Hand-over note: tree-planting drone for a forest research station

I visited the station's field robotics group. They replant cleared plots that people and tractors reach badly, and want a multirotor drone that lands, plants a live plug seedling and hops to the next spot. They will build and look after the machines themselves, about five a year.

What they need:
- Seven seedlings per load. Plugs are 35 mm across and 80 mm long, plants up to 180 mm tall in all, 70 g each. A fresh load must go in quickly in the field.
- The plug must end up covered, with its foot no deeper than 120 mm, and the soil firmed round it. Depth is to be settable per site.
- The ground is cleared forest soil, partly loosened, with stones and roots. A stone must not tip or lift the machine.
- No more than 10 s of planting work per seedling, and 10 minutes of flying per charge.
- Landing spots are 2.5 m across. Side slopes reach 8 degrees; the stance may be set beforehand. Level landings may reach three times the weight.
- Take-off mass under 25 kg, the limit of their flying permit.
- On the road it stands in a van bay of 700 x 700 mm, 1,250 mm high, and is made ready without tools.
- Supply is 44.4 V from lithium packs, to suit their charging bench.
- A radio command must stop the rotors while position and logging stay on. The rotors must not start while anything is in the soil.
- Mud, dew and 0 to 30 °C. They don't fly in rain.

Cost: a middle-priced machine. They accept good bought components, but no tooling for such small numbers, and broken parts must be replaceable at the station.

Processes and suppliers are open.

## Design

**1. The weight can't press the hole, so the planter strikes**

I design to 20.8 kg, or 204 N. Nothing on board can push down steadily with more than that. A 52 mm planting point needs more, even in loosened soil, so the tool must arrive with speed.

A 20 mm air cylinder with 250 mm stroke drives it. At 3 bar it pushes 314 mm² x 0.3 MPa = 94 N, and the moving parts add 34 N. At 2.5 m/s they carry ½ x 3.5 kg x 2.5² = 11 J. Another 128 N x 0.1 m = 13 J follows in the soil, so the mean resistance may be about 240 N over 100 mm. An electric screw of 20 mm lead would have to turn at 7,500 rpm for that speed, so it loses.

Stalled on a stone, the planter bears down with 128 N, and 76 N stays on the skids. At 4.5 bar it would bear down with 175 N. A stone under the depth sole, 63 mm off the axis, would then turn the machine with 175 N x 63 mm = 11 N m, while the 29 N left on the skids holds only 29 N x 220 mm = 6.4 N m. That is why a reducer limits this stroke to 3 bar. The return uses 7 bar and pulls 185 N.

**2. The plant falls through the tool**

A solid spike with a drop tube beside it would leave the hole open while the tube moves over, and loose soil would run in. So the tool is hollow. A fixed 44 mm inner tube is the chute (41.6 mm bore), a 52 mm outer tube slides on it, and the aluminium dibber at its foot is cut obliquely to a point.

A 3 mm hardened stainless lid closes the cut. Its air cylinder pulls a 263 mm lever with (185 − 22 N of spring) x 0.263 m = 43 N m at best. The 22 degree swing moves the lid's tip 64 mm, enough for a 35 mm plug. The spring shuts it.

Carbon rods of 1.5 mm key the tubes against turning, and acetal sleeves run dry on them. A polyurethane buffer takes a blow that misses: at most 11 J + 128 N x 0.119 m = 26 J over 19 mm, a mean of 1.4 kN.

**3. Depth is felt at the ground**

A sole beside the dibber meets the soil, rises 3 mm and works a switch at 90 mm depth. Slots set it from 85 to 95 mm. The lid's tip opens 21 mm below the dibber's point, so at 100 mm the plug's foot could settle 121 mm deep. At 95 mm the stroke ends 5 mm short of the buffer. An ultrasonic sensor checks that ground is in reach before the blow.

**4. Firming with the same weight**

A second cylinder (200 mm stroke) lowers two folded sheet arms with hinged toes. The planter then sinks on to them, and their rollers swing 12 degrees inward and press soil to the plug.

At 7 bar this cylinder would push 220 N and could lift the machine if a foot met a stump over 56 mm high. So it has a reducer too, locked at 4.5 bar: 141 N can't lift 204 N, yet holds against the planter's 128 N.

**5. Seven plants in a row**

A drum of seven 40 mm tubes would be only 137 mm across. I choose a straight tray, because it slides out endwise and a loaded one slides in. The price is a moving load: 1.2 kg x 126 mm / 20.8 kg shifts the centre of mass by 7 mm, which the flight controller trims.

A NEMA 11 stepper with 4 mm lead moves the carriage at 40 mm/s with up to 35 N. Sliding friction is about 1.2 kg x 9.81 x 0.3 = 4 N.

**6. Four rotors that fold**

Six rotors would survive a motor failure, but two more arms at 1.35 kg each would take my 22.6 kg estimate (section 9) to 25.3 kg. Four 775 mm propellers on a 1,320 mm diagonal span 2,095 mm.

Each 100 rpm/V motor gives 4.8 N m at 4.8 / 0.0955 = 50 A, under an 80 A controller. Thrust is estimated at 140 N per rotor: 560 N against 222 N at 22.6 kg. Two 12 x 24 x 6 mm bearings carry each shaft.

Fixed arms would need over 1 m of van bay, so each arm folds down at a milled fork. Thrust presses the socket on to its stop, and a thumb screw locks it. At the socket's mouth the moment is 140 N x 0.371 m = 52 N m. In 30 x 1.2 mm aluminium tube (752 mm³) that is 69 MPa.

**7. Standing on a slope**

Two legs lean out 13 degrees to skids 588 mm apart. Each lower leg slides in by up to 110 mm and is clamped; one leg right in levels about 11 degrees. At 3 g and the 23.1 kg of section 9 each leg carries 340 N. The upper leg sees 340 x sin 13° x 0.715 m = 55 N m, or 73 MPa.

**8. Power, air and leads**

Four 22.2 V, 10 Ah packs in two series pairs give 44.4 V and 20 Ah. Peak current is 4 x 50 = 200 A, so 100 A per pair, behind 125 A fuses and 150 A plugs. The radio cut-off opens only the rotor and valve side; the 5 V logic stays live.

A 0.25 L tank at 300 bar holds 0.25 x 300 / 1.1 (for real air) = 68 L of free air. One plant uses about 3 L, so a filling lasts two loads; a third, to 63 L, is to be tested.

Motor leads run inside the arms through rubber liners to a plug at each pod. Hoses hang in loops for the planter's travel. Reed switches on all three cylinders must be made before the rotors start.

**Making, for five a year without tooling**
- Body plates and magazine base: 4 mm phenolic laminate, routed flat.
- Arms, legs, skids and chute: drawn aluminium tube, sawn and bonded. Carbon would be lighter, but by my estimate the mass limit allows aluminium.
- Forks, flanges, brackets and collars: aluminium, milled or turned, with holes reachable from few sides.
- Compactor carrier, arms and links, magazine carriage and air brackets: aluminium sheet, laser cut and folded, inside radius equal to thickness.
- Cages, leg sockets, tees, tray and cradles: PA12 powder prints, which allow lattices and undercuts.
- Sleeves: acetal, turned and broached.
- Bought: propulsion sets, cylinders, valves, tank, regulators, linear guides, electronics.

**Assembly and service**
1. Fit forks, power board and leg sockets to the bottom plate.
2. Screw in the chute; slide on flange, buffer, stop ring and outer tube.
3. Hang the compactor, then dibber, hatch and cylinders.
4. Fit the air supply, then close the body with the top plate.
5. Add legs, arms and cages, then magazine, computer, propellers and packs.

A pack comes out after its plugs, one strap and a door, a pod after two screws and a plug.

**9. Check against the brief**
- Seven seedlings: met in size. The narrowest bore is 38.4 mm for 35 mm plugs, and seven 200 mm tubes take 180 mm plants. The plug drops about 0.6 m on to the lid; survival is to be tested.
- Reloading: one sprung pin frees the tray; the time is to be tested.
- Covering and firming: to be tested.
- Depth: 85 to 95 mm by setting, which keeps the plug's foot within 95 + 21 = 116 mm. How far the sole sinks into loosened soil is to be tested, as more than 4 mm would be too deep. I estimate that at 3 bar a blow reaches 100 mm only up to about 0.19 MPa of soil resistance, where 4.5 bar would manage about 0.25 MPa. To be tested; firm, untouched ground will be missed. There the planter must strike repeatedly in one hole, with 2.3 to 5.4 s to spare; the blows needed are to be tested, and each costs air. The depth switch can't tell a stone from firm soil, so their number must be capped at what the hatch bracket bears, which is to be tested too. Until then each hole gets one blow, and the model's planting cycle has no more.
- Stones: met for a steady push, up to about 2 degrees of slope along the skids. Even a stone under the depth sole's far edge gives only (94 + 34) N x 85 mm = 10.9 N m, against 76 N x 220 mm = 16.7 N m that the skids hold. With the centre of mass about 0.7 m up, the 5.8 N m between them bear a slope of 5.8 / (204 x 0.7) = 0.04, or 2.3 degrees. The legs level the machine only across the skids. So on an 8 degree slope the flight plan sets it down with the skids within 14 degrees of the contour; turned further, it can tip. The compactor's 141 N can't lift it off a stump. Whether the blow's 3.5 kg x 2.5 m/s = 8.8 N s can tip it when it lands off the axis must be worked out before release. A square blow on bedrock may bend the hatch bracket, as the lid reaches 5 mm below the dibber's point. The lid must be 6 mm shorter and the bracket's load calculated; until then it is inspected afterwards.
- Planting work: 4.6 s by the sum of the moves, and 7.7 s once per load, when the tray runs back 168 mm; to be tested.
- Flying time: 888 Wh, of which 80 % at about 3 kW gives 14 minutes; to be tested.
- Landing spot: met in size, 2,095 mm of 2,500 mm. That leaves 0.2 m on each side, but the plain satellite receiver can stray by over a metre. One with RTK correction must replace it, and the landing accuracy is to be tested.
- Slope: stance met, about 11 degrees for 8, set beforehand with a hexagon key. The shorter run-up weakens the blow; to be tested.
- 3 g level landing: met in the leg tubes, 73 MPa where 6061-T6 yields at 240 MPa; printed sockets to be tested. An end-first landing puts 340 N x 0.22 m = 75 N m into a printed tee, which is the weak link: 46 MPa, where PA12 breaks at about 48 MPa. It must be milled from aluminium, and the skid, at 242 MPa, needs a 2 mm wall.
- Mass: not shown, and above the 20.8 kg that I design to. My piece-by-piece estimate is 22.6 kg, or 23.1 kg with seedlings, only 8 % under 25 kg, so it must be weighed. If it is over, the tubes must be carbon.
- Van bay: met, about 615 x 560 x 1,090 mm of 700 x 700 x 1,250 mm, with arms down and blades folded up, by hand.
- 44.4 V: met, 2 x 22.2 V.
- Radio stop and start lock: wired, though the lock's software isn't in the model yet and must be written; to be tested.
- Mud, dew and 0 to 30 °C: to be tested; the computer's cover is vented, not sealed, so its boards must be coated.
- Repairs at the station: met for bolted parts; bonded tube joints are replaced as a set.
- Cost: not costed, so a middle price isn't shown; quotes must be gathered first.

Two points stay open. Losing one rotor means losing the aircraft, and the station is still to be asked whether it can bear that. So the flight controller holds it to 5 m above the ground and 3 m/s, fences it in over empty ground 50 m short of people, and cuts the other rotors within 1 s of the failure. Should those three push with 420 N in the worst direction for that second, 420 N / 22.6 kg = 18.6 m/s² takes the machine 9 m out and 7 m up, at 15 m/s outward and 4.4 m/s upward. It lands 1.7 s later, about 9 m + 15 m/s x 1.7 s = 35 m away. The cut is to be tested on a tether, which holds up the release for free flight. The compactor has no end lock and rides on its air; vented, it sinks to 56 mm above the floor. It must get an end lock like the planting cylinder's.

design.py (build123d, millimetres) builds the pieces and their assembly, and ends with product, the parts list, where each made piece names the folder of its shop programs. Its other words: bodies: what moves as one, the first standing still; joins: how the copies of a body hold; joints: a tree, each at 0 in the pose drawn; stops: copies that meet at the end of a range; loops: pins that close a linkage; couples: gears, screws, belts and cables; followers: pushed along until they touch; springs: their two ends; cables: drawn only; order: each copy with the way it comes from, and how far; show: about six seconds of the product at work; bends: pressed aside as the other moves; digs: goes into the ground; yearly: how many are made in a year; spec: the ratings, loads, sizes and flows of such a product; drives: what moves each axis; tools: tool points with their payload; balances: it walks, flies, swims or balances; unit: two parts of one bought reducer or screw. Part 1 of 5:

FILE: design.py
"""Seedling-planting quadcopter: folding X airframe, air-driven planter below, seven-cell magazine on top."""

from functools import cache
from math import acos, atan2, cos, degrees, hypot, radians, sin, tan

from build123d import *


# ---- Standard threads and fasteners
PITCH = {2: 0.4, 2.5: 0.45, 3: 0.5, 4: 0.7, 5: 0.8, 6: 1, 8: 1.25}
CLEAR = {2: 2.4, 2.5: 2.9, 3: 3.4, 4: 4.5, 5: 5.5, 6: 6.6}
CAP_HEAD = {2: 3.8, 2.5: 4.5, 3: 5.5, 4: 7, 5: 8.5}
HEX_KEY = {2: 1.5, 2.5: 2, 3: 2.5, 4: 3, 5: 4}
NUT_FLATS = {2: 4, 3: 5.5, 4: 7, 8: 13}
WASHER_T = 0.8  # ISO 7089 M4
SUNK_HEAD = 2.24  # head diameter of ISO 10642, in threads
TAPPING_D, TAPPING_PILOT = 2.9, 2.3
G18_D, G18_PITCH = 9.73, 0.907  # G1/8 air port
G12_D, G12_PITCH = 20.96, 1.814  # G1/2 outlet of a paintball tank
BOND = 0.2  # epoxy gap on a diameter
LEAD_IN = 0.5
EDGE_BREAK = 0.3  # milled on pieces that are too long or too limp for the tumbler
SHEET = 2

# ---- Body
BODY_Z = 758  # underside of the bottom plate
PLATE_T, PLATE_GAP = 4, 37
PLATE_HALF = 160
FLOOR_Z = BODY_Z + PLATE_T
ROOF_Z = FLOOR_Z + PLATE_GAP
DECK_Z = ROOF_Z + PLATE_T
MID_Z = FLOOR_Z + PLATE_GAP / 2
PLATE_WINDOW = (70, 40, 56)  # centre x, length, width
CABLE_SHAFT = (-44, 99, 18, 37)  # x, y, width, length
DECK_PORTS = [(-52, -73), (-72, -116), (58, -130)]  # cable holes
DECK_PORT_D, SHAFT_CORNER = 14, 5
SPACER_D = 9

# ---- Arms
ARM_ANGLES = [-45, 45, 135, 225]
DIHEDRAL = 3
ARM_D, ARM_WALL = 30, 1.2
FORK_BACK, FORK_WALL, FORK_TIP = 165, 200, 225  # from the body's axis
FORK_GAP, FORK_CHEEK, FORK_WEB = 33, 7, 8
FORK_W = FORK_GAP + 2 * FORK_CHEEK
FORK_CHANNEL, LEAD_PORT, LINER_BORE, LINER_L = 20, 14, 11, 7  # ways for the motor leads
FORK_HOLES = [(u, v) for u in (172, 192) for v in (-17, 17)]
KNUCKLE_R, KNUCKLE_DROP = 6.5, 11.5  # the pivot lies under the arm's axis, the lock above it
KNUCKLE_BAR, KNUCKLE_L, LOCK_AHEAD = 46, 22, 3
HINGE_PIN, LOCK_THREAD, LOCK_L, LOCK_PLAY = 6, 8, 7.5, 0.2
DOG_D, DOG_L, DOG_SEAT, PARK_REACH = 5.5, 6, 5.5, 11  # the lock's plain point, its seat, and where it lies on a folded socket
SOCKET_D, SOCKET_L, SOCKET_SEAT = 35, 84, 30
ARM_TIE_W, ARM_TIE_T = 7.6, 1.5
ARM_REACH = 455  # pivot to motor axis
ARM_FOLD = 90 + DIHEDRAL

# ---- Propulsion sets, measured from the motor's axis at the height of the arm's
POD_D, POD_H, POD_WALL, POD_COVER = 94, 32, 2.5, 3
NECK_D, NECK_END, NECK_SEAT = 35, 102, 52
POD_SCREWS, POD_SCREW_ANGLES = 42.5, (45, 135, 225, 315)
NECK_RIB_D, NECK_RIB_L, NECK_GROOVES = 38, 36, (75, 84, 93)
NECK_SCREWS, NECK_LUG_Z, NECK_LUG_W = (72, 82), 19, 14
LAMP_D, LAMP_OUT, LAMP_AT, LAMP_ANGLE = 7, 4, 40.5, 15
ROTOR_PLUG_D, ROTOR_PLUG_L, ROTOR_PLUG_AT = 22, 32, 94
ROTOR_LEADS = [(-2.2, -1.5, 4), (2.2, -1.5, 4), (0, 3, 2)]  # across, up and diameter in the hinge; twice as far apart in the plug
ARM_L = ARM_REACH - NECK_SEAT - SOCKET_SEAT
BELL_D, BELL_Z, BELL_TOP, BELL_CROWN, PROP_SEAT = 89, 21, 48, 54, 57
STATOR_D, STATOR_Z, STATOR_H, STATOR_TEETH, MAGNETS = 80, 25, 18, 36, 42
SHAFT_D, MOTOR_BEARING, MOTOR_BEARING_W = 12, 24, 6  # 6901 bearings
MOTOR_BEARING_Z = (18, 40)
PROP_D = 775
PROP_ANGLES = [3, 4, 120, -27]  # from +x
BLADE_PIVOT, BLADE_LUG, BLADE_T, BLADE_PIN = 24, 12, 7, 6
HUB_W, HUB_FOOT, HUB_CAP, HUB_SCREWS, FRICTION_T, WAVE_T = 30, 7, 3, 9, 0.75, 0.5
BLADE_Z = PROP_SEAT + HUB_FOOT + FRICTION_T + BLADE_T / 2
HUB_TOP = BLADE_Z + BLADE_T / 2 + FRICTION_T + WAVE_T
BLADE_ROWS = [  # distance from the pivot, leading edge, chord, pitch angle, thickness, height of the leading edge
    (17, 11, 22, 0, 6, 0), (46, 17, 42, 17, 6.5, 3), (75, 21, 59, 21, 7, 4), (104, 22, 62, 19, 6.5, 4), (133, 21, 60, 16, 5.5, 3), (162, 20, 57, 13, 5, 3), (191, 19, 54, 11, 4.5, 2),
    (220, 18, 50, 10, 4, 1), (249, 16, 46, 9, 3.6, 0), (278, 14, 42, 8, 3.2, -1), (307, 12, 38, 8, 2.8, -2), (335, 9, 33, 7, 2.4, -3), (PROP_D / 2 - BLADE_PIVOT, 2, 21, 7, 1.4, -4)]

# ---- Battery cages
CAGE_L, CAGE_DEEP, CAGE_H, CAGE_WALL = 190, 69, 74, 3
CAGE_Z, CAGE_BACK = 763, PLATE_HALF + 0.5
LATTICE_N, LATTICE_PITCH, LATTICE_BASE, LATTICE_BAR, LATTICE_H = 8, 20.5, 26, 5, 23
LUG_X, LUG_Y, LUG_W, LUG_PLAY = 70, 149, 14, 0.3
DOOR_T, DOOR_LIP, DOOR_POST, DOOR_PLAY = 4, 6.5, 3.5, 0.3
BATTERY = (175, 58, 65)
BATTERY_PAD, BATTERY_PAD_X, BATTERY_PAD_ROOM = (15, 15, 6), 64, 4.5  # foam under, behind and beyond the pack, squeezed by a quarter; it takes up 2 mm of swelling each way
STRAP_W, STRAP_T, STRAP_X, STRAP_SLOT, STRAP_Z = 16, 1.5, 89, 3, -16
CAGE_ANGLES = {"right": [0, 180], "left": [90, 270]}  # each pair opens toward one arm root

# ---- Legs, measured down the leg from the bottom plate
LEG_X, LEG_SPLAY = 122, 13
LEG_D, LEG_WALL, SHIN_D, SHIN_WALL = 30, 1.2, 25, 1.2
LEG_FLANGE, LEG_HOLES = (52, 68, 10), [(x, y) for x in (-19, 19) for y in (-26, 26)]
LEG_BOSS_D, LEG_BOSS_L, LEG_TOP, LEG_END = 42, 50, 8, 558
COLLAR_D, COLLAR_H, COLLAR_LUG, COLLAR_REACH, COLLAR_SLIT = 37, 26, 16, 27.5, 3
COLLAR_CUT, COLLAR_BLEND = (1, 2), 4.5  # the cross cut that frees the clamping half
COLLAR_SCREW = (23, LEG_END + 7.5)
SKID_D, SKID_WALL, SKID_L, SKID_CAP_D, SKID_CAP_L = 20, 1, 440, 26, 30
LEG_L = (BODY_Z - SKID_CAP_D / 2) / cos(radians(LEG_SPLAY))
TEE_D, TEE_H, TEE_W = 31, 36, 56
LEG_OVERLAP, LEG_RING_H = 100, 15
LEG_IN, LEG_STOP_BORE, LEG_STOP_H = 110, 22, 10  # with the legs right in, the hatch still stands 20 mm clear
SHIN_TOP, SHIN_END = LEG_END - LEG_OVERLAP, LEG_L - SKID_CAP_D / 2

# ---- Telescope
PLANT_STROKE, PACK_STROKE, HATCH_STROKE = 250, 200, 100
INNER_D, INNER_WALL = 44, 1.2
OUTER_D, OUTER_WALL = 52, 1.5
KEY_D, KEY_ANGLES, KEY_SLOT, KEY_REACH = 1.5, (-90, 0, 90), 2, 2
SLIDE_PLAY = 0.4
SPOOL_D, SPOOL_RIM, SPOOL_HUB, SPOOL_BOLTS = 78, 6, 50, 33
FLANGE_Z, FLANGE_T, FLANGE_R, FLANGE_HUB, FLANGE_H = 737, 8, 40, 61, 52
FLANGE_EAR, FLANGE_BOLTS, FLANGE_LIP = 36, 35, 2
SLEEVE_D, SLEEVE_L, SLEEVE_RIM_D, SLEEVE_RIM = 54, 30, 79, 8
STOP_BUFFER_D, STOP_BUFFER_WALL, STOP_BUFFER_L, STOP_BUFFER_TRAVEL = 48, 1.9, 134, 19
INNER_KEY_Z = FLANGE_Z - SLEEVE_L - PLANT_STROKE + STOP_BUFFER_TRAVEL
STOP_Z, STOP_H = INNER_KEY_Z - STOP_BUFFER_L, 30  # the ring keeps 180 mm of guide at full depth
INNER_L = DECK_Z - STOP_Z + STOP_H
INNER_KEY_L = BODY_Z - 3 - INNER_KEY_Z
OUTER_TOP = FLANGE_Z - SLEEVE_L - FLANGE_LIP

# ---- Cylinders: ISO 6432, 20 mm bore, with ISO 8140 rod clevises
BORE, BARREL_D, CAP_D, CAP_L = 20, 21.3, 27, 16
NOSE_D, NOSE_L, ROD_D, ROD_OUT, ROD_THREAD = 22, 20, 8, 24, 20
EYE_R, EYE_W, PIN_D = 11, 16, 8
DEAD_LENGTH, SPRING_ROOM = 71, 25
LOCK_NUT_T, CLEVIS_W, CLEVIS_GAP, CLEVIS_L = 4, 16, 8.3, 32
ROD_PIN = ROD_OUT + LOCK_NUT_T + CLEVIS_L
PIN_GRIP, PIN_HEAD, PIN_GROOVE, CLIP_T = 16.8, 12, 6, 0.7
MOUNT_DROP, MOUNT_R, MOUNT_GAP, MOUNT_CHEEK, MOUNT_HOLES = 47, 10, 16.5, 8.5, 10
PLANT_Y, PACK_X, HATCH_Y = 70, -47, -70
PLANT_PIVOT_Z, HANG_Z = BODY_Z - MOUNT_DROP, FLANGE_Z - FLANGE_T - MOUNT_DROP
PLANT_NOSE_Z, PACK_NOSE_Z = PLANT_PIVOT_Z - DEAD_LENGTH - PLANT_STROKE, HANG_Z - DEAD_LENGTH - PACK_STROKE
PLANT_PIN_Z, PACK_PIN_Z = PLANT_NOSE_Z - ROD_PIN, PACK_NOSE_Z - ROD_PIN
HOSE_D, BANJO_AXIS, BANJO_REACH, BANJO_H = 6, 8, 19, 14
END_LOCK_D, END_LOCK_H, REED_L, REED_IN = 12, 11, 22, 8

# ---- Dibber and hatch, heights from the underside of the dibber's collar
DIBBER_Z, DIBBER_POINT, DIBBER_BORE = 260, 129, 43
DIBBER_COLLAR_D, DIBBER_COLLAR_H, DIBBER_W, PAD_Y = 72, 34, 58, 30
DIBBER_SOCKET_D, DIBBER_SOCKET_H, DOWEL_D, DOWEL_Z, DOWEL_ANGLE = 57, 24, 4, 50, -50
MOUTH_Z, MOUTH_ANGLE = -6, 22.5
PAD_Z, PAD_W, PAD_H, PAD_T = 17, 38, 30, 5
PAD_HOLES = [(x, PAD_Z + z) for x in (-14, 14) for z in (-9, 9)]
OUTER_FOOT = DIBBER_Z + DIBBER_COLLAR_H
OUTER_L = OUTER_TOP - OUTER_FOOT
OUTER_KEY_Z = OUTER_FOOT + DIBBER_SOCKET_H + 2
OUTER_KEY_L = FLANGE_Z - FLANGE_H - 2 - OUTER_KEY_Z
HINGE_Y, HINGE_Z = -50, DIBBER_Z + PAD_Z
LEVER_L, LEVER_T, LEVER_BOSS, LEVER_END, LEVER_BUSH = 263, 8, 12, 9, 10  # lever and crosshead are cut from precision plate, 8 +-0.1
LEVER_HOLES = [(26 + 17 * k, 7 - 0.6 * k) for k in range(8)]
LID_L, LID_T, LID_SCREWS, LID_HEEL = 137, 3, (22, 40), (8, 50, 16)
HATCH_SPAN = hypot(HATCH_Y - HINGE_Y, HANG_Z - HINGE_Z)
HATCH_LONG = DEAD_LENGTH + SPRING_ROOM + ROD_PIN + 2 * HATCH_STROKE  # pin to pin, with the rod out
LEVER_SHUT, LEVER_OPEN = [degrees(atan2(HANG_Z - HINGE_Z, HINGE_Y - HATCH_Y) - acos((LEVER_L ** 2 + HATCH_SPAN ** 2 - long ** 2) / (2 * LEVER_L * HATCH_SPAN))) for long in (HATCH_LONG, HATCH_LONG - HATCH_STROKE)]
LEVER_TIP = Vector(0, HINGE_Y - LEVER_L * cos(radians(LEVER_SHUT)), HINGE_Z + LEVER_L * sin(radians(LEVER_SHUT)))

# ---- Planting bracket and depth feeler, heights as for the dibber
BRACKET_W, BRACKET_END, BRACKET_LOW, BRACKET_HIGH, TONGUE_R, TONGUE_ROOT = 18, 89, 18, 46, 9, 6.5
FEELER_BOLTS, FEELER_TRAVEL, FEELER_W, FEELER_T, FEELER_PIN = (44, 82), 3, 20, 26, 6
FEELER_SCREWS, FEELER_SOLE, FEELER_SET = (56, 70), -42, 10
FEELER_SEAT_D, FEELER_SEAT = 8.2, 11
FEELER_WIRE, FEELER_SPRING_D, FEELER_COILS, FEELER_FREE = 0.5, 7.6, 6, 20
SOLE_W, SOLE_T = 44, 3
SOLE_L = FEELER_W + 2 * SOLE_T
FEELER_Z = BRACKET_LOW - FEELER_TRAVEL - FEELER_T
FEELER_SCREW_Z = FEELER_Z + 9
SWITCH_L, SWITCH_H, SWITCH_T, SWITCH_FOOT, SWITCH_HOLES = 19.8, 10.2, 6.4, 2.9, 9.5
SWITCH_HINGE, SWITCH_LEVER, SWITCH_LIFT, SWITCH_SWING = (-8.6, 7.6), (16, 0.3, 3.6), 12.5, 10.5
SWITCH_PRESSED = 8.7  # from the holes: the lever stands at 11.2, switches at 9.1 and lies on the case at 8.3
DEPTH_SWITCH = (63, BRACKET_LOW + SWITCH_PRESSED)
SONAR_X, SONAR_D, SONAR_L, SONAR_OUT, HOLDER_T = -42, 18, 58, 28, 8

# ---- Compactor, heights from the carrier's underside
CARRIER_Z, CARRIER_L, CARRIER_W, TRUSS_H = 540, 176, 80, 62
CARRIER_BORE, CARRIER_SLOT = 58, (29, 81)
GUIDE_D, GUIDE_L, GUIDE_FOOT, GUIDE_FOOT_T, GUIDE_BAR, GUIDE_HOLES = 61, 79, 62, 8, 82, 25
LINK_T = 1.5
WEB_X, WEB_SLOPE, WEB_L, WEB_TOP_W, WEB_END_W = 86, 27.5, 160, 80, 96
WEB_HOLES, WEB_PITCH, WEB_ROW = 5, 22, (5, 28)
WING_X, WING_TAB, TAB_Y, WING_RIVETS, RIVET_Y, RIVET_D = 27, (33, 81), 27.5, (39, 57, 75), 32, 3
WING_HOLES = [(60, -18, 13), (78, -38, 18), (92, -60, 15), (104, -79, 12), (114, -95, 10), (123, -110, 8)]
ELBOW = (144, -146)
ELBOW_PIN, ELBOW_GROOVE, ELBOW_GRIP, ELBOW_BUSH, ELBOW_SWING, ELBOW_STOP = 6, 5, 98, 8, 12, 24
LINK_W, LINK_X, LINK_SLOPE, LINK_L, LINK_TEETH, LINK_DEEP = 80, 157, 32, 146, 5, 25
LINK_TOP = ELBOW[1] - 8
TOE, TOE_R, PRESS_BAR_D, ROLLER_D, ROLLER_PLAY = (52, -274), 8, 10, 20, 0.3  # the rollers land 6 mm before the teeth
COIL_WIRE, COIL_R, COIL_TURNS, COIL_PITCH, COIL_LEG, COIL_PRELOAD = 2, 7, 6, 2.2, 34, 45
ARBOR_D, ARBOR_BORE = 11, 6.5
STRUT_W, STRUT_H, STRUT_Y, STRUT_L = 18, 12, 27, 215
STRUT_HOLES, STRUT_HOLE_D = [42 + 18 * k for k in range(8)], (8, 5)
STRUT_LUG_H, STRUT_LUG_SCREWS, CROSS_SCREWS, CROSS_H = 32, (17, 27), (187, 207), 34

# ---- Magazine, heights from the top of its base
BASE_L, BASE_W, BASE_LOBE = 550, 114, (-30, 14, -85)
BASE_Z, DROP_D = DECK_Z + PLATE_T, 41
CELLS, CELL_PITCH, CELL_D, CELL_WALL, CELL_L, CELL_SEAT = 7, 42, 40, 0.8, 200, 13
MAG_TRAVEL = (CELLS - 1) * CELL_PITCH / 2
MAG_SHIFT = 2 * CELL_PITCH
RAIL_Y, RAIL_W, RAIL_STEM, RAIL_H, RAIL_HEAD, RAIL_HOLES = 36, 10, 6, 8, 3, (-225, -75, 75, 225)
SLIDER_X, SLIDER_L, SLIDER_W, SLIDER_HOLES, CARRIAGE_Z = 100, 30, 20, 9, 13
RAIL_STOP = MAG_TRAVEL + SLIDER_X + SLIDER_L / 2
TRAY_L, TRAY_W, TRAY_H, TRAY_WING, TRAY_PLAY = 300, 48, 25, 30, 0.5
CARRIAGE_TOP, CARRIAGE_END, LATCH_X, LATCH_TRAVEL = CARRIAGE_Z + SHEET, 178, 164, 4
WEDGE_L, WEDGE_H, WEDGE_SCREWS = 150, 9, [(-55, 38), (55, 38)]
TRAY_HEEL, WING_LEAD_IN = (8, 5), (6, 2)
TONGUE_W, TONGUE_Z, RAMP_H, RAMP_ANGLE = 16, (2, 7.5), 4, 30
RETAINER_Z, RETAINER_W, RETAINER_T = 4, 41, 1.5
SCREW_Y, SCREW_Z, SCREW_D, SCREW_L, SCREW_LEAD = -68, 30, 5, 277, 4
STEPPER_X, NEMA_SIDE, NEMA_L, NEMA_HOLES, NEMA_PILOT = 4, 28, 32, 23, 22  # NEMA 11 face
STEPPER_PLATE, STEPPER_FOOT, STEPPER_FOOT_HOLES = 3.5, 6, [(-10, -8), (-10, 8)]
NUT_D, NUT_L, NUT_HOLES, NUT_X = 21, 12, 7.5, TRAY_L / 2 - SHEET
HOME_SWITCH, HOME_SET, HOME_SLOT = (-RAIL_STOP - SWITCH_PRESSED, RAIL_Y), 2, 2.5

# ---- Air supply
TANK_X, TANK_Z, TANK_D, TANK_END, TANK_NECK, TANK_OUTLET = 70, 697, 50, -185, -12, 45
TANK_CRADLES, CRADLE_W, CRADLE_WALL, CRADLE_HOLES = (-132, -60), 16, 4, 11
REGULATOR_W, REGULATOR_H, REGULATOR_L, GAUGE_Y, REGULATOR_SCREWS = 52, 38, 80, 96, (56, 70)
REGULATOR_FACE = TANK_X + REGULATOR_W / 2
REGULATOR_SEAT, RELIEF_SEAT, REGULATOR_PORTS = 1.5, 5, 64
SHUT_OFF_D, SHUT_OFF_L, SHUT_OFF_SLEEVE, SHUT_OFF_TRAVEL, SHUT_OFF_HEX = 12, 36, 18, 8, 5
PANEL_Y, PANEL_LOW, PANEL_BOLTS = (48, 130), 676, [(84, 64), (84, 114)]
BUFFER_X, BUFFER_Y, BUFFER_Z, BUFFER_D, BUFFER_L, BUFFER_PORTS = -82, 96, 722, 40, 124, 54
VALVE_X, VALVE_Y, VALVE_Z, VALVE_W, VALVE_H, VALVE_BODY, VALVE_COIL = -5, 122, 646, 15, 30, 60, 30
VALVE_HOLES, VALVE_PORTS, FITTING_D, FITTING_H = 22, 9, 11, 14
VALVE_PLATE_W, VALVE_BOLTS = 70, [(-25, 134), (15, 134)]
MANIFOLD_W, MANIFOLD_L, MANIFOLD_H, MANIFOLD_Z, MANIFOLD_SCREWS, GALLERY_D = 30, 48, 18, 712, 10, 4.2

# ---- Electronics
PDB_Y, PDB_SIZE, PDB_HOLES = -100, (96, 60, 9), [(x, y) for x in (-42, 42) for y in (-24, 24)]
BUS_PITCH, BUS_BAR, FUSE_X, FUSE_LINK = 16, (76, 10, 3), 21, (32, 8, 3)
SWITCHED_Y, PLUS_Y, FUSE_Y, MINUS_Y = [PDB_Y + (k - 1.5) * BUS_PITCH for k in range(4)]
LEAD_D, PLUG_D, PLUG_L = 7, 14, 34
THIN_LEAD_D, LEAD_FUSE_D, LEAD_FUSE_L, LEAD_FUSE_H = 2.5, 10, 28, 7
BALANCE_PLUG = (20, 6, 16)
CONVERTER_SIZE, CONVERTERS = (44, 28, 14), [(24, 102), (-108, -62)]
CONTROLLER, CONTROLLER_SIZE = (-14, -114), (94, 44, 31)
RECEIVER, RECEIVER_SIZE = (-112, -92), (22, 36, 11)
GNSS_MAST, RADIO_MAST, MAST_D, MAST_WALL, MAST_L = (51, -104), (-85, -83), 10, 1, 95
MAST_FOOT_D, MAST_FOOT_H, MAST_SEAT = 20, 19, 7
GNSS_D, WHIP_D, WHIP_L, WHIP_SPREAD, WHIP_TURN, WHIP_HOLDER_H = 70, 4.5, 175, 5, 34, 42
WHIP_MAST_SEAT, WHIP_FLOOR, WHIP_PORT_D = 18, 2, 5  # the mast's seat, the floor over it, and the way in for the leads
WHIP_PORT_Z = WHIP_MAST_SEAT + WHIP_FLOOR + WHIP_PORT_D / 2
DISC, DISC_D, DISC_T, DISC_FOOT, DISC_RISE = (114, -131), 94, 14, (92, -114), 14
BOARD_AT, BOARD_L, BOARD_W, BOARD_T = (11, 111), 90, 80, 1.6
BOARD_HOLES, BOARD_HOLE_D, BOARD_CORNER = [(x, y) for x in (-41, 41) for y in (-36, 36)], 3.2, 3
STANDOFFS = (6, 20, 40)
COMPUTER_Z = DECK_Z + STANDOFFS[0]
BOARD_Z = COMPUTER_Z + BOARD_T + STANDOFFS[1]
COVER_ROOF = BOARD_Z + BOARD_T + STANDOFFS[2]
COVER_X, COVER_L, COVER_W, COVER_WALL = 2, 118, 94, 2.5
SOCKETS = {  # on the driver board
    **{name: (-38, 9 * k - 27) for k, name in enumerate(("home", "depth", "plant down", "plant up", "compactor down", "compactor up", "hatch"))},
    "stepper": (-29, -25), "sonar": (-29, -10), "link": (-29, 4), "supply": (-29, 18),
    **{name: (-20.5, -17 - 8 * k) for k, name in enumerate(("planter in", "compactor in", "hatch shut"))}}

UP, DOWN = (Align.CENTER, Align.CENTER, Align.MIN), (Align.CENTER, Align.CENTER, Align.MAX)
X, Y, Z = Vector(1, 0, 0), Vector(0, 1, 0), Vector(0, 0, 1)


# ======== Features that many pieces share

def aim(at, way, across=None):
    """A place at a point, with its z along way."""
    return Location(Plane(origin=at, z_dir=way, x_dir=across))


def polar(radius, angle):
    return radius * cos(radians(angle)), radius * sin(radians(angle))


def spot(place, x=0, y=0, z=0):
    return (place * Pos(x, y, z)).position


def way_of(place, x=0, y=0, z=0):
    return spot(place, x, y, z) - place.position


def block(xs, ys, zs, mode=Mode.ADD):
    with Locations((sum(xs) / 2, sum(ys) / 2, sum(zs) / 2)):
        Box(abs(xs[1] - xs[0]), abs(ys[1] - ys[0]), abs(zs[1] - zs[0]), mode=mode)


def boss(places, d, height):
    with Locations(*places):
        Cylinder(d / 2, height, align=UP)


def holes(places, d, depth, lead_in=0):
    """Holes down the z of each place, with a 90 degree mouth."""
    with Locations(*places):
        Cylinder(d / 2, depth, align=DOWN, mode=Mode.SUBTRACT)
        if lead_in:
            Cone(d / 2, d / 2 + lead_in, lead_in, align=DOWN, mode=Mode.SUBTRACT)


def blind_threads(places, m, depth):
    holes(places, m, depth)
    holes(places, m - PITCH[m], depth + 3 * PITCH[m])


def countersinks(places, m, depth):
    holes(places, CLEAR[m], depth, (SUNK_HEAD * m + 0.1 - CLEAR[m]) / 2)


def rim(part, d, z):
    """The round edges of that diameter at that height."""
    return part.edges().filter_by(GeomType.CIRCLE).filter_by(lambda e: abs(2 * e.radius - d) < 0.01 and abs(e.arc_center.Z - z) < 0.01)


def hexagon(flats, z, height, mode=Mode.ADD):
    with BuildSketch(Plane.XY.offset(z)) as outline:
        RegularPolygon(flats / 2, 6, major_radius=False)
    extrude(outline.sketch, height, mode=mode)


def tube(d, wall, length):
    with BuildPart() as pipe:
        with BuildSketch():
            Circle(d / 2)
            Circle(d / 2 - wall, mode=Mode.SUBTRACT)
        extrude(amount=length)
    return pipe.part


def local(plane, *points):
    return [tuple(plane.to_local_coords(Vector(p)))[:2] for p in points]


def bend_of(walls, bend, t):
    """A bend's angle, its set-back from the sharp outer edge, and the ways from that edge into both walls. The inside radius is t."""
    one, other = walls[bend[0]][0].z_dir, walls[bend[1]][0].z_dir
    angle = one.get_angle(other)
    return angle, 2 * t * tan(radians(angle / 2)), (other - one * one.dot(other)).normalized(), (one - other * one.dot(other)).normalized()


def flats_of(walls, bends, t):
    """What stays flat of each wall's outer face once the bends have taken their share."""
    faces = [face for plane, face in walls]
    for bend in bends:
        angle, back, *ways = bend_of(walls, bend, t)
        a, b = Vector(bend[2]), Vector(bend[3])
        run = (b - a).normalized() * (bend[4] if len(bend) > 4 else 500)
        for k, way in zip(bend[:2], ways):
            faces[k] = (faces[k] - Face(Wire.make_polygon([a - run - way * 50, b + run - way * 50, b + run + way * back, a - run + way * back]))).faces().sort_by(SortBy.AREA)[-1]
    return faces


def fold(walls, bends, t):
    """Sheet metal. walls: (plane, outer face), the metal on the plane's +z side. bends: (wall, wall, from, to) along the sharp outer edge."""
    for (plane, outline), face in zip(walls, flats_of(walls, bends, t)):
        extrude(face, t, dir=plane.z_dir)
    for bend in bends:
        angle, back, way, onward = bend_of(walls, bend, t)
        inward = walls[bend[0]][0].z_dir
        a, b = Vector(bend[2]) + way * back, Vector(bend[3]) + way * back
        revolve(Face(Wire.make_polygon([a, b, b + inward * t, a + inward * t])), Axis(a + inward * 2 * t, inward.cross(walls[bend[1]][0].z_dir)), angle)


# ======== Airframe

def turned_points(points, angles):
    return [tuple(spot(Rot(Z=a), *p))[:2] for a in angles for p in points]


FORK_BOLTS = turned_points(FORK_HOLES, ARM_ANGLES)
LUG_BOLTS = turned_points([(-LUG_X, -LUG_Y), (LUG_X, -LUG_Y)], (0, 90, 180, 270))
SPACER_BOLTS = turned_points([(LEG_X + x, y) for x, y in LEG_HOLES], (0, 180))
SPOOL_SCREWS = [polar(SPOOL_BOLTS, a) for a in ARM_ANGLES]
CRADLE_BOLTS = [(x + side * CRADLE_HOLES, y) for x, y in [*[(TANK_X, y) for y in TANK_CRADLES], (BUFFER_X, BUFFER_Y)] for side in (-1, 1)]
PDB_BOLTS = [(x, PDB_Y + y) for x, y in PDB_HOLES]
STACK_BOLTS = [(BOARD_AT[0] + x, BOARD_AT[1] + y) for x, y in BOARD_HOLES]
RAIL_BOLTS = [(x, y) for y in (-RAIL_Y, RAIL_Y) for x in RAIL_HOLES]
STEPPER_BOLTS = [(STEPPER_X + x, SCREW_Y + y) for x, y in STEPPER_FOOT_HOLES]
HOME_BOLTS = [(HOME_SWITCH[0], HOME_SWITCH[1] + side * SWITCH_HOLES / 2) for side in (-1, 1)]


def at_height(points, z, way=Z):
    return [aim((x, y, z), way) for x, y in points]


def plate_outline():
    with BuildSketch() as outline:
        Rectangle(2 * PLATE_HALF, 2 * PLATE_HALF)
        Rectangle(2 * FORK_WALL - 1, 2 * FORK_WALL - 1, rotation=45, mode=Mode.INTERSECT)
        fillet(outline.vertices(), 6)
        with Locations((PLATE_WINDOW[0], 0), (-PLATE_WINDOW[0], 0)):
            RectangleRounded(*PLATE_WINDOW[1:], 8, mode=Mode.SUBTRACT)
        with Locations(CABLE_SHAFT[:2]):
            RectangleRounded(*CABLE_SHAFT[2:], SHAFT_CORNER, mode=Mode.SUBTRACT)
    return outline.sketch


def make_bottom_plate():
    with BuildPart() as plate:
        extrude(plate_outline(), PLATE_T)
        holes([(0, 0, PLATE_T)], INNER_D + 2 * KEY_D + 1, PLATE_T)
        holes(at_height(FORK_BOLTS + LUG_BOLTS + SPACER_BOLTS + SPOOL_SCREWS + PANEL_BOLTS + VALVE_BOLTS, PLATE_T), CLEAR[4], PLATE_T)
        holes(at_height([(-MOUNT_HOLES, PLANT_Y), (MOUNT_HOLES, PLANT_Y)], PLATE_T), CLEAR[5], PLATE_T)
        holes(at_height(CRADLE_BOLTS + PDB_BOLTS, PLATE_T), CLEAR[3], PLATE_T)
    return plate.part


def make_top_plate():
    with BuildPart() as plate:
        extrude(plate_outline(), PLATE_T)
        holes([(0, 0, PLATE_T)], INNER_D + 0.4, PLATE_T)
        holes(at_height(FORK_BOLTS + LUG_BOLTS + SPACER_BOLTS + [GNSS_MAST, RADIO_MAST], PLATE_T), CLEAR[4], PLATE_T)
        countersinks(at_height(SPOOL_SCREWS, PLATE_T), 4, PLATE_T)
        holes(at_height(STACK_BOLTS, PLATE_T), CLEAR[3], PLATE_T)
        holes(at_height(DECK_PORTS, PLATE_T), DECK_PORT_D, PLATE_T)
    return plate.part


def make_spacer():
    with BuildPart() as spacer:
        Cylinder(SPACER_D / 2, PLATE_GAP, align=UP)
        chamfer(spacer.edges().filter_by(GeomType.CIRCLE), LEAD_IN)
        blind_threads([aim((0, 0, PLATE_GAP), Z), aim((0, 0, 0), -Z)], 4, 10)
    return spacer.part


HINGE_AT = Pos(KNUCKLE_R, 0, -KNUCKLE_DROP) * Rot(Y=-DIHEDRAL) * Pos(0, 0, KNUCKLE_DROP)  # the arm's axis over its pivot, seen from the fork
HINGE_HOLES = [(0, -KNUCKLE_DROP), (LOCK_AHEAD, KNUCKLE_DROP)]  # pivot and lock
LOCK_PARK = spot(Pos(KNUCKLE_R, 0, -KNUCKLE_DROP) * Rot(Y=ARM_FOLD), -KNUCKLE_R - (DOG_D + LOCK_PLAY) / 2, 0, PARK_REACH)  # here the lock holds a folded arm


def make_hinge_fork():  # its origin is the middle of the wall that stops the arm
    half, back, tip = PLATE_GAP / 2, FORK_BACK - FORK_WALL, FORK_TIP - FORK_WALL
    with BuildPart() as fork:
        with BuildSketch():
            with Locations(((back + tip) / 2, 0)):
                RectangleRounded(tip - back, FORK_W, 2)
            with Locations((back - FORK_WEB, 0)):
                RectangleRounded(-2 * back, FORK_CHANNEL, 6.5, mode=Mode.SUBTRACT)
            with Locations((tip, 0)):
                Rectangle(2 * tip, FORK_GAP, mode=Mode.SUBTRACT)
        extrude(amount=half, both=True)
        holes([aim((0, 0, 0), X)], LEAD_PORT, -back, 1)
        blind_threads([aim((u - FORK_WALL, v, side * half), side * Z) for u, v in FORK_HOLES for side in (-1, 1)], 4, 10)
        pivot, lock = [aim(spot(HINGE_AT, along, FORK_W / 2, up), Y) for along, up in HINGE_HOLES]
        holes([pivot], HINGE_PIN, FORK_CHEEK, LEAD_IN)
        holes([lock, aim(LOCK_PARK + Y * FORK_W / 2, Y)], LOCK_THREAD, FORK_CHEEK, LEAD_IN)
        holes([pivot], 5, FORK_W)
    return fork.part


def make_arm_socket():  # along z, with the pivot at -x; its back leans by the dihedral
    high, wide = KNUCKLE_DROP + KNUCKLE_R, FORK_GAP - 0.2
    heel = (KNUCKLE_R * sin(radians(DIHEDRAL)) - KNUCKLE_DROP, -KNUCKLE_R * cos(radians(DIHEDRAL)))
    with BuildPart() as socket:
        with BuildSketch(Plane.XZ):
            with BuildLine():
                Polyline((-high, 0), (-high, KNUCKLE_L), (high, KNUCKLE_L), (high, heel[1] + (high - heel[0]) * tan(radians(DIHEDRAL))), heel)
                RadiusArc(heel, (-high, 0), KNUCKLE_R)
            make_face()
        extrude(amount=wide / 2, both=True)
        Cylinder(KNUCKLE_BAR / 2, 4 * KNUCKLE_L, mode=Mode.INTERSECT)
        boss([(0, 0, KNUCKLE_L)], SOCKET_D, SOCKET_L - KNUCKLE_L)
        chamfer(rim(socket, SOCKET_D, SOCKET_L), 1)
        for side in (-1, 1):  # the cheeks run on into the barrel
            block((-high, high), (side * wide / 2, side * SOCKET_D), (0, KNUCKLE_L + 1), Mode.SUBTRACT)
        holes([(0, 0, SOCKET_L)], ARM_D + BOND, SOCKET_L - SOCKET_SEAT, LEAD_IN)
        holes([(0, 0, SOCKET_L)], LEAD_PORT, 2 * SOCKET_L)
        holes([aim((-KNUCKLE_DROP, wide / 2, 0), Y)], HINGE_PIN, wide)
        holes([aim((KNUCKLE_DROP, -wide / 2, LOCK_AHEAD + LOCK_PLAY / 4), -Y)], DOG_D + LOCK_PLAY, DOG_SEAT, LEAD_IN)  # a little ahead, which keeps the arm near its stop
    return socket.part


def make_port_liner():  # rubber, one on each side of a hinge; it keeps the leads off the metal and out of the joint
    with BuildPart() as liner:
        add(tube(LEAD_PORT + 0.3, (LEAD_PORT + 0.3 - LINER_BORE) / 2, LINER_L))
        fillet(rim(liner, LINER_BORE, 0) + rim(liner, LINER_BORE, LINER_L), 1.2)
    return liner.part


def make_arm_tie():  # its head and tail point to -x
    outer = SOCKET_D / 2 + ARM_TIE_T
    with BuildPart() as tie:
        Cylinder(outer, ARM_TIE_W, align=DOWN)
        block((-outer - 6, 0), (-3.5, 3.5), (-ARM_TIE_W - 1, 1))
        block((-outer - 6, -outer), (-2, 2), (-ARM_TIE_W, 0), Mode.SUBTRACT)
        block((-outer - 14, 0), (-ARM_TIE_T / 2, ARM_TIE_T / 2), (-ARM_TIE_W, 0))
        Cylinder(SOCKET_D / 2, 4 * ARM_TIE_W, mode=Mode.SUBTRACT)
    return tie.part


def make_arm_tube():
    return tube(ARM_D, ARM_WALL, ARM_L)


def lattice():
    """Two rows of triangles, mirrored about the middle bar."""
    with BuildSketch() as pattern:
        for k in range(LATTICE_N):
            x, base, tip = (k - (LATTICE_N - 1) / 2) * LATTICE_PITCH, *((LATTICE_BAR + LATTICE_H, LATTICE_BAR)[::1 if k % 2 == 0 else -1])
            for side in (-1, 1):
                corners = [(x - LATTICE_BASE / 2, side * base), (x + LATTICE_BASE / 2, side * base), (x, side * tip)]
                Polygon(*(corners if side * (tip - base) > 0 else corners[::-1]), align=None)
        fillet(pattern.vertices(), 1)
    return pattern.sketch


def strap_slot(z):
    block((STRAP_X - STRAP_SLOT, STRAP_X), (-CAGE_DEEP, 0), (z - STRAP_W / 2 - 0.5, z + STRAP_W / 2 + 0.5), Mode.SUBTRACT)


PAD_SEATS = [seat for x in (-BATTERY_PAD_X, BATTERY_PAD_X) for seat in (
    Pos(x, -CAGE_DEEP / 2, CAGE_H / 2 - CAGE_WALL - BATTERY[2] - BATTERY_PAD_ROOM), aim((x, DOOR_T + BATTERY[1] + BATTERY_PAD_ROOM - CAGE_DEEP, 0), -Y, X))]


@cache
def make_right_cage():  # its back lies on y = 0; the pack goes in from -y, and its leads leave at +x
    half, lug_z = CAGE_L / 2, FLOOR_Z - CAGE_Z
    with BuildPart() as cage:
        block((-half, half), (-CAGE_DEEP, 0), (-CAGE_H / 2, CAGE_H / 2))
        chamfer(cage.edges().filter_by(Axis.X), 1.5)
        block((CAGE_WALL - half, half), (CAGE_WALL - CAGE_DEEP, -CAGE_WALL), (CAGE_WALL - CAGE_H / 2, CAGE_H / 2 - CAGE_WALL), Mode.SUBTRACT)
        inside = (CAGE_WALL - CAGE_H / 2, CAGE_H / 2 - CAGE_WALL)
        block((DOOR_LIP - half, half), (-CAGE_DEEP, -CAGE_WALL), inside, Mode.SUBTRACT)  # the doorway
        block((CAGE_WALL - half, 0), (CAGE_WALL / 2 - 0.1 - CAGE_DEEP, -CAGE_WALL), inside, Mode.SUBTRACT)  # the door's tongue goes behind this lip
        block((half - DOOR_POST, half), (-CAGE_DEEP, 8 - CAGE_DEEP), inside)
        with Locations(*PAD_SEATS):
            Box(BATTERY_PAD[0] + 1, BATTERY_PAD[1] + 1, BATTERY_PAD_ROOM, align=UP, mode=Mode.SUBTRACT)
        extrude(Pos(0, -CAGE_DEEP / 2, CAGE_H / 2) * lattice(), -CAGE_WALL, dir=Z, mode=Mode.SUBTRACT)
        with BuildSketch(Plane((-half, -CAGE_DEEP / 2, 0), Y, X)):  # the cross in the closed end
            Rectangle(CAGE_DEEP - 18, CAGE_H - 18)
            for turn in (-47, 47):
                Rectangle(CAGE_L, 8, rotation=turn, mode=Mode.SUBTRACT)
        extrude(amount=CAGE_WALL, mode=Mode.SUBTRACT)
        with BuildSketch(Plane.XZ):  # windows in the back
            with GridLocations(56, 0, 2, 1):
                RectangleRounded(48, 52, 8)
        extrude(amount=CAGE_WALL, mode=Mode.SUBTRACT)
        with BuildSketch(Plane.XY.offset(lug_z)):  # lugs that stand between the plates
            with GridLocations(2 * LUG_X, 0, 2, 1):
                with Locations((0, CAGE_BACK - LUG_Y)):
                    Circle(LUG_W / 2)
                    Rectangle(LUG_W, CAGE_BACK - LUG_Y + 1.5, align=(Align.CENTER, Align.MAX))
                    Circle(CLEAR[4] / 2, mode=Mode.SUBTRACT)
        extrude(amount=PLATE_GAP - LUG_PLAY)
        with BuildSketch(Plane.YZ):  # lead-ins on their noses
            with Locations((CAGE_BACK - LUG_Y + LUG_W / 2, lug_z), (CAGE_BACK - LUG_Y + LUG_W / 2, lug_z + PLATE_GAP - LUG_PLAY)):
                Polygon((-2.5, 0), (0.5, -1.2), (0.5, 1.2), align=None)
        extrude(amount=half, both=True, mode=Mode.SUBTRACT)
        strap_slot(STRAP_Z)
    return cage.part


def make_left_cage():
    with BuildPart() as cage:
        add(mirror(make_right_cage(), Plane.YZ, mode=Mode.PRIVATE))
    return cage.part


def make_cage_door():  # hooks in at -x and is strapped at +x; turned over, it fits a left cage
    half, high, back = CAGE_L / 2, CAGE_H / 2 - CAGE_WALL - DOOR_PLAY, DOOR_T - CAGE_DEEP
    with BuildPart() as door:
        block((DOOR_LIP + DOOR_PLAY - half, half - DOOR_POST - DOOR_PLAY), (-CAGE_DEEP, back), (-high, high))
        block((CAGE_WALL + DOOR_PLAY - half, 0), (CAGE_WALL / 2 + 0.1 - CAGE_DEEP, back), (-high, high))
        extrude(Plane.XZ.offset(CAGE_DEEP) * lattice(), DOOR_T, dir=Y, mode=Mode.SUBTRACT)
        for z in (-STRAP_Z, STRAP_Z):
            strap_slot(z)
    return door.part


def make_leg_socket():
    down = Rot(Y=-LEG_SPLAY) * Rot(X=180)
    with BuildPart() as socket:
        with Locations(down * Pos(0, 0, -LEG_TOP)):
            Cone(LEG_BOSS_D / 2 + 1.5, LEG_BOSS_D / 2 - 1, LEG_BOSS_L + LEG_TOP, align=UP)
        fillet(socket.faces().filter_by(GeomType.PLANE).sort_by(Axis.Z)[0].edges(), 2)
        split(bisect_by=Plane.XY, keep=Keep.BOTTOM)
        with BuildSketch():
            RectangleRounded(*LEG_FLANGE[:2], 7)
        extrude(amount=-LEG_FLANGE[2])
        holes([down * Pos(0, 0, LEG_BOSS_L)], LEG_D + 0.3, LEG_BOSS_L - LEG_TOP, 1)
        holes(at_height(LEG_HOLES, 0), CLEAR[4], LEG_FLANGE[2])
    return socket.part


def make_upper_leg():
    return tube(LEG_D, LEG_WALL, LEG_END - LEG_TOP)


def make_lower_leg():
    return tube(SHIN_D, SHIN_WALL, SHIN_END - SHIN_TOP)


def make_skid():
    return tube(SKID_D, SKID_WALL, SKID_L)


def make_leg_collar():  # bonded to the upper leg at -z, slit to clamp the lower leg at +z
    half, (low, high), screw = COLLAR_H / 2, COLLAR_CUT, (COLLAR_SCREW[0], COLLAR_LUG / 2, COLLAR_SCREW[1] - LEG_END)
    with BuildPart() as collar:
        with BuildSketch(Plane.XY.offset(high)) as jaw:
            Circle(COLLAR_D / 2)
            Rectangle(COLLAR_REACH, COLLAR_LUG, align=(Align.MIN, Align.CENTER))
            fillet(jaw.vertices().group_by(Axis.X)[-2], COLLAR_BLEND)
        extrude(amount=half - high)
        Cylinder(COLLAR_D / 2, COLLAR_H)
        holes([aim((0, 0, -half), -Z)], LEG_D + BOND, half, LEAD_IN)
        holes([(0, 0, high)], SHIN_D + 0.5, high)
        holes([(0, 0, half)], SHIN_D + 0.1, COLLAR_H, LEAD_IN)
        block((0, COLLAR_D), (-COLLAR_SLIT / 2, COLLAR_SLIT / 2), (low, half), Mode.SUBTRACT)
        block((0, COLLAR_D), (-COLLAR_D, COLLAR_D), (low, high), Mode.SUBTRACT)
        holes([aim(screw, Y)], CLEAR[4], COLLAR_LUG / 2)
        holes([aim(screw, Y)], 4, COLLAR_LUG)
    return collar.part


def make_leg_stop():  # bonded in the upper leg, where the lower leg's end meets it
    outside = LEG_D - 2 * LEG_WALL - BOND
    with BuildPart() as ring:
        Cylinder(outside / 2, LEG_STOP_H, align=UP)
        chamfer(rim(ring, outside, LEG_STOP_H), LEAD_IN)
        holes([(0, 0, LEG_STOP_H)], LEG_STOP_BORE, LEG_STOP_H)
    return ring.part


def make_leg_ring():  # two guide the lower leg in the upper one, and the lower of them stops on the collar
    outside = LEG_D - 2 * LEG_WALL - 0.3
    with BuildPart() as ring:
        Cylinder(outside / 2, LEG_RING_H, align=UP)
        chamfer(rim(ring, outside, LEG_RING_H), LEAD_IN)
        holes([(0, 0, LEG_RING_H)], SHIN_D + BOND, LEG_RING_H)
    return ring.part


def make_foot_tee():
    with BuildPart() as tee:
        with Locations(Rot(X=90)):
            Cylinder(SKID_CAP_D / 2 - 0.3, TEE_W)
        with Locations((0, 0, 2)):
            Cone(SKID_CAP_D / 2 - 1, TEE_D / 2, SKID_CAP_D / 2 - 4, align=UP)
        boss([(0, 0, SKID_CAP_D / 2 - 2)], TEE_D, TEE_H - SKID_CAP_D / 2 + 2)
        holes([(0, 0, TEE_H)], SHIN_D + 0.3, TEE_H - SKID_CAP_D / 2, LEAD_IN)
        holes([aim((0, side * TEE_W / 2, 0), side * Y) for side in (-1, 1)], SKID_D + 0.3, TEE_W / 2, LEAD_IN)
    return tee.part


# ======== Telescope

def key_slots(d):
    """The bore of a sleeve on a tube of diameter d, with a slot for each key."""
    with BuildSketch() as section:
        Circle((d + SLIDE_PLAY) / 2)
        for angle in KEY_ANGLES:
            with Locations(Rot(Z=angle)):
                Rectangle(d / 2 + KEY_REACH, KEY_SLOT, align=(Align.MIN, Align.CENTER))
    return section.sketch


def make_central_flange():
    with BuildPart() as spool:
        Cylinder(SPOOL_HUB / 2, PLATE_GAP, align=UP)
        boss([(0, 0, 0), (0, 0, PLATE_GAP - SPOOL_RIM)], SPOOL_D, SPOOL_RIM)
        chamfer(rim(spool, SPOOL_D, 0) + rim(spool, SPOOL_D, PLATE_GAP), LEAD_IN)
        holes([aim((0, 0, PLATE_GAP), Z), aim((0, 0, 0), -Z)], INNER_D + BOND, PLATE_GAP / 2, LEAD_IN)
        holes(at_height(SPOOL_SCREWS, PLATE_GAP), 4, PLATE_GAP)
    return spool.part


def make_inner_tube():
    return tube(INNER_D, INNER_WALL, INNER_L)


def make_outer_tube():
    with BuildPart() as pipe:
        add(tube(OUTER_D, OUTER_WALL, OUTER_L))
        holes([Rot(Z=DOWEL_ANGLE) * aim((OUTER_D / 2, 0, DOWEL_Z - DIBBER_COLLAR_H), X)], DOWEL_D + 0.2, 2 * OUTER_WALL)
    return pipe.part


def key_rod(d, length):
    """A carbon rod with the epoxy fillet that beds it on a tube of diameter d."""
    with BuildPart() as rod:
        with BuildSketch():
            with Locations((d / 2, 0)):
                SlotOverall(2 * KEY_D, KEY_D)
            Circle(d / 2, mode=Mode.SUBTRACT)
        extrude(amount=length)
    return rod.part


def make_inner_key():
    return key_rod(INNER_D, INNER_KEY_L)


def make_outer_key():
    return key_rod(OUTER_D, OUTER_KEY_L)


SLEEVE_SCREWS = [polar(FLANGE_BOLTS, a) for a in ARM_ANGLES]
HANGER_SCREWS = [(PACK_X, -MOUNT_HOLES), (PACK_X, MOUNT_HOLES), (-MOUNT_HOLES, HATCH_Y), (MOUNT_HOLES, HATCH_Y)]


def make_slide_sleeve():
    with BuildPart() as sleeve:
        Cylinder(SLEEVE_D / 2 - 0.03, SLEEVE_L, align=DOWN)
        Cylinder(SLEEVE_RIM_D / 2, SLEEVE_RIM, align=UP)
        chamfer(rim(sleeve, SLEEVE_D - 0.06, -SLEEVE_L) + rim(sleeve, SLEEVE_RIM_D, SLEEVE_RIM), LEAD_IN)
        holes([(0, 0, SLEEVE_RIM)], INNER_D + SLIDE_PLAY, SLEEVE_L + SLEEVE_RIM, 1)
        extrude(key_slots(INNER_D), SLEEVE_L, both=True, mode=Mode.SUBTRACT)
        holes(at_height(SLEEVE_SCREWS, SLEEVE_RIM), CLEAR[3], SLEEVE_RIM)
    return sleeve.part

def make_outer_flange():
    with BuildPart() as flange:
        with BuildSketch() as outline:
            Circle(FLANGE_R)
            for x, y, turn in ((PACK_X, 0, 0), (0, HATCH_Y, 90)):  # an ear for each cylinder that rides on it
                with Locations(((x - MOUNT_R * bool(x)) / 2, (y - MOUNT_R * bool(y)) / 2)):
                    RectangleRounded(MOUNT_R + 4 - x - y, FLANGE_EAR, 5, rotation=turn)
            fillet(outline.vertices().filter_by(lambda v: abs(hypot(v.X, v.Y) - FLANGE_R) < 0.01 and v.X + v.Y < 0), 8.5)
        extrude(amount=-FLANGE_T)
        Cylinder(FLANGE_HUB / 2, FLANGE_H, align=DOWN)
        holes([(0, 0, 0)], SLEEVE_D, SLEEVE_L, LEAD_IN)
        holes([(0, 0, 0)], OUTER_D - 2, FLANGE_H)
        holes([aim((0, 0, -FLANGE_H), -Z)], OUTER_D + BOND, FLANGE_H - SLEEVE_L - FLANGE_LIP, LEAD_IN)
        holes(at_height(SLEEVE_SCREWS, 0), 3, FLANGE_T)
        holes(at_height(HANGER_SCREWS, 0), CLEAR[5], FLANGE_T)
    return flange.part


def make_stop_ring():  # guides the outer tube and carries the buffer; PET takes epoxy and doesn't swell in the wet
    outside = OUTER_D - 2 * OUTER_WALL - 0.4
    with BuildPart() as ring:
        Cylinder(outside / 2, STOP_H, align=DOWN)
        chamfer(rim(ring, outside, -STOP_H), 1)
        holes([(0, 0, 0)], INNER_D + 2 * BOND, STOP_H, LEAD_IN)
    return ring.part


def make_stop_buffer():  # polyurethane of 90 Shore A, captive between keys and stop ring; it takes the blow that the soil doesn't
    return tube(STOP_BUFFER_D, STOP_BUFFER_WALL, STOP_BUFFER_L)


def make_cylinder_mount():  # fork for the 16 mm rear eye of an ISO 6432 cylinder
    half = MOUNT_GAP / 2 + MOUNT_CHEEK
    with BuildPart() as mount:
        with BuildSketch(Plane.YZ):
            Rectangle(2 * MOUNT_R, MOUNT_DROP, align=(Align.CENTER, Align.MAX))
            with Locations((0, -MOUNT_DROP)):
                Circle(MOUNT_R)
        extrude(amount=half, both=True)
        with BuildSketch(Plane.XZ):
            with Locations((0, -MOUNT_DROP)):
                RectangleRounded(MOUNT_GAP, 2 * (MOUNT_DROP - 20), 4.5)
        extrude(amount=MOUNT_R, both=True, mode=Mode.SUBTRACT)
        holes([aim((half, 0, -MOUNT_DROP), X)], PIN_D, half, LEAD_IN)
        holes([aim((0, 0, -MOUNT_DROP), X)], 6, half)
        blind_threads([(-MOUNT_HOLES, 0, 0), (MOUNT_HOLES, 0, 0)], 5, 12)
    return mount.part


def make_clevis_pin():  # grooved for a DIN 6799 clip
    d, end = PIN_D - 0.04, PIN_GRIP + 3
    with BuildPart() as pin:
        Cylinder(d / 2, end, align=DOWN)
        Cylinder(PIN_HEAD / 2, 2.5, align=UP)
        chamfer(rim(pin, d, -end) + rim(pin, PIN_HEAD, 2.5), LEAD_IN)
        with Locations((0, 0, -PIN_GRIP)):
            Cylinder(d / 2, CLIP_T + 0.05, align=DOWN, mode=Mode.SUBTRACT)
            Cylinder(PIN_GROOVE / 2, CLIP_T + 0.05, align=DOWN)
    return pin.part


# ======== Dibber, hatch and depth feeler

MOUTH = Plane((0, -OUTER_D / 2, MOUTH_Z), X, (0, -cos(radians(MOUTH_ANGLE)), -sin(radians(MOUTH_ANGLE))))  # the oblique cut; its -y runs down to the point
LEVER_AT = aim((0, HINGE_Y, HINGE_Z), -X, LEVER_TIP - Vector(0, HINGE_Y, HINGE_Z))
LID_AT = Pos(0, 0, DIBBER_Z) * MOUTH.location


def pad_places(side, out=0):
    return [aim((x, side * (PAD_Y + out), z), side * Y) for x, z in PAD_HOLES]


def make_dibber():  # a tube cut obliquely to a point, which keeps its full bore for the plug
    top = DIBBER_COLLAR_H + DIBBER_SOCKET_H
    with BuildPart() as dibber:
        with BuildSketch():
            Circle(DIBBER_COLLAR_D / 2)
            Rectangle(DIBBER_W, 2 * PAD_Y, mode=Mode.INTERSECT)
        extrude(amount=DIBBER_COLLAR_H)
        Cylinder(OUTER_D / 2, DIBBER_POINT, align=DOWN)
        boss([(0, 0, DIBBER_COLLAR_H)], DIBBER_SOCKET_D, DIBBER_SOCKET_H)
        chamfer(rim(dibber, DIBBER_SOCKET_D, top), LEAD_IN)
        holes([(0, 0, top)], OUTER_D + BOND, DIBBER_SOCKET_H, LEAD_IN)
        holes([(0, 0, DIBBER_COLLAR_H)], DIBBER_BORE, DIBBER_COLLAR_H + DIBBER_POINT, (OUTER_D - 2 * OUTER_WALL - DIBBER_BORE) / 2)
        with Locations(MOUTH):
            Box(2 * OUTER_D, 2 * DIBBER_POINT, OUTER_D, align=(Align.CENTER, Align.MAX, Align.MIN), mode=Mode.SUBTRACT)
        blind_threads(pad_places(-1) + pad_places(1), 4, 8.5)
        holes([Rot(Z=DOWEL_ANGLE) * aim((DIBBER_SOCKET_D / 2, 0, DOWEL_Z), X)], DOWEL_D + 0.1, 4)
    return dibber.part
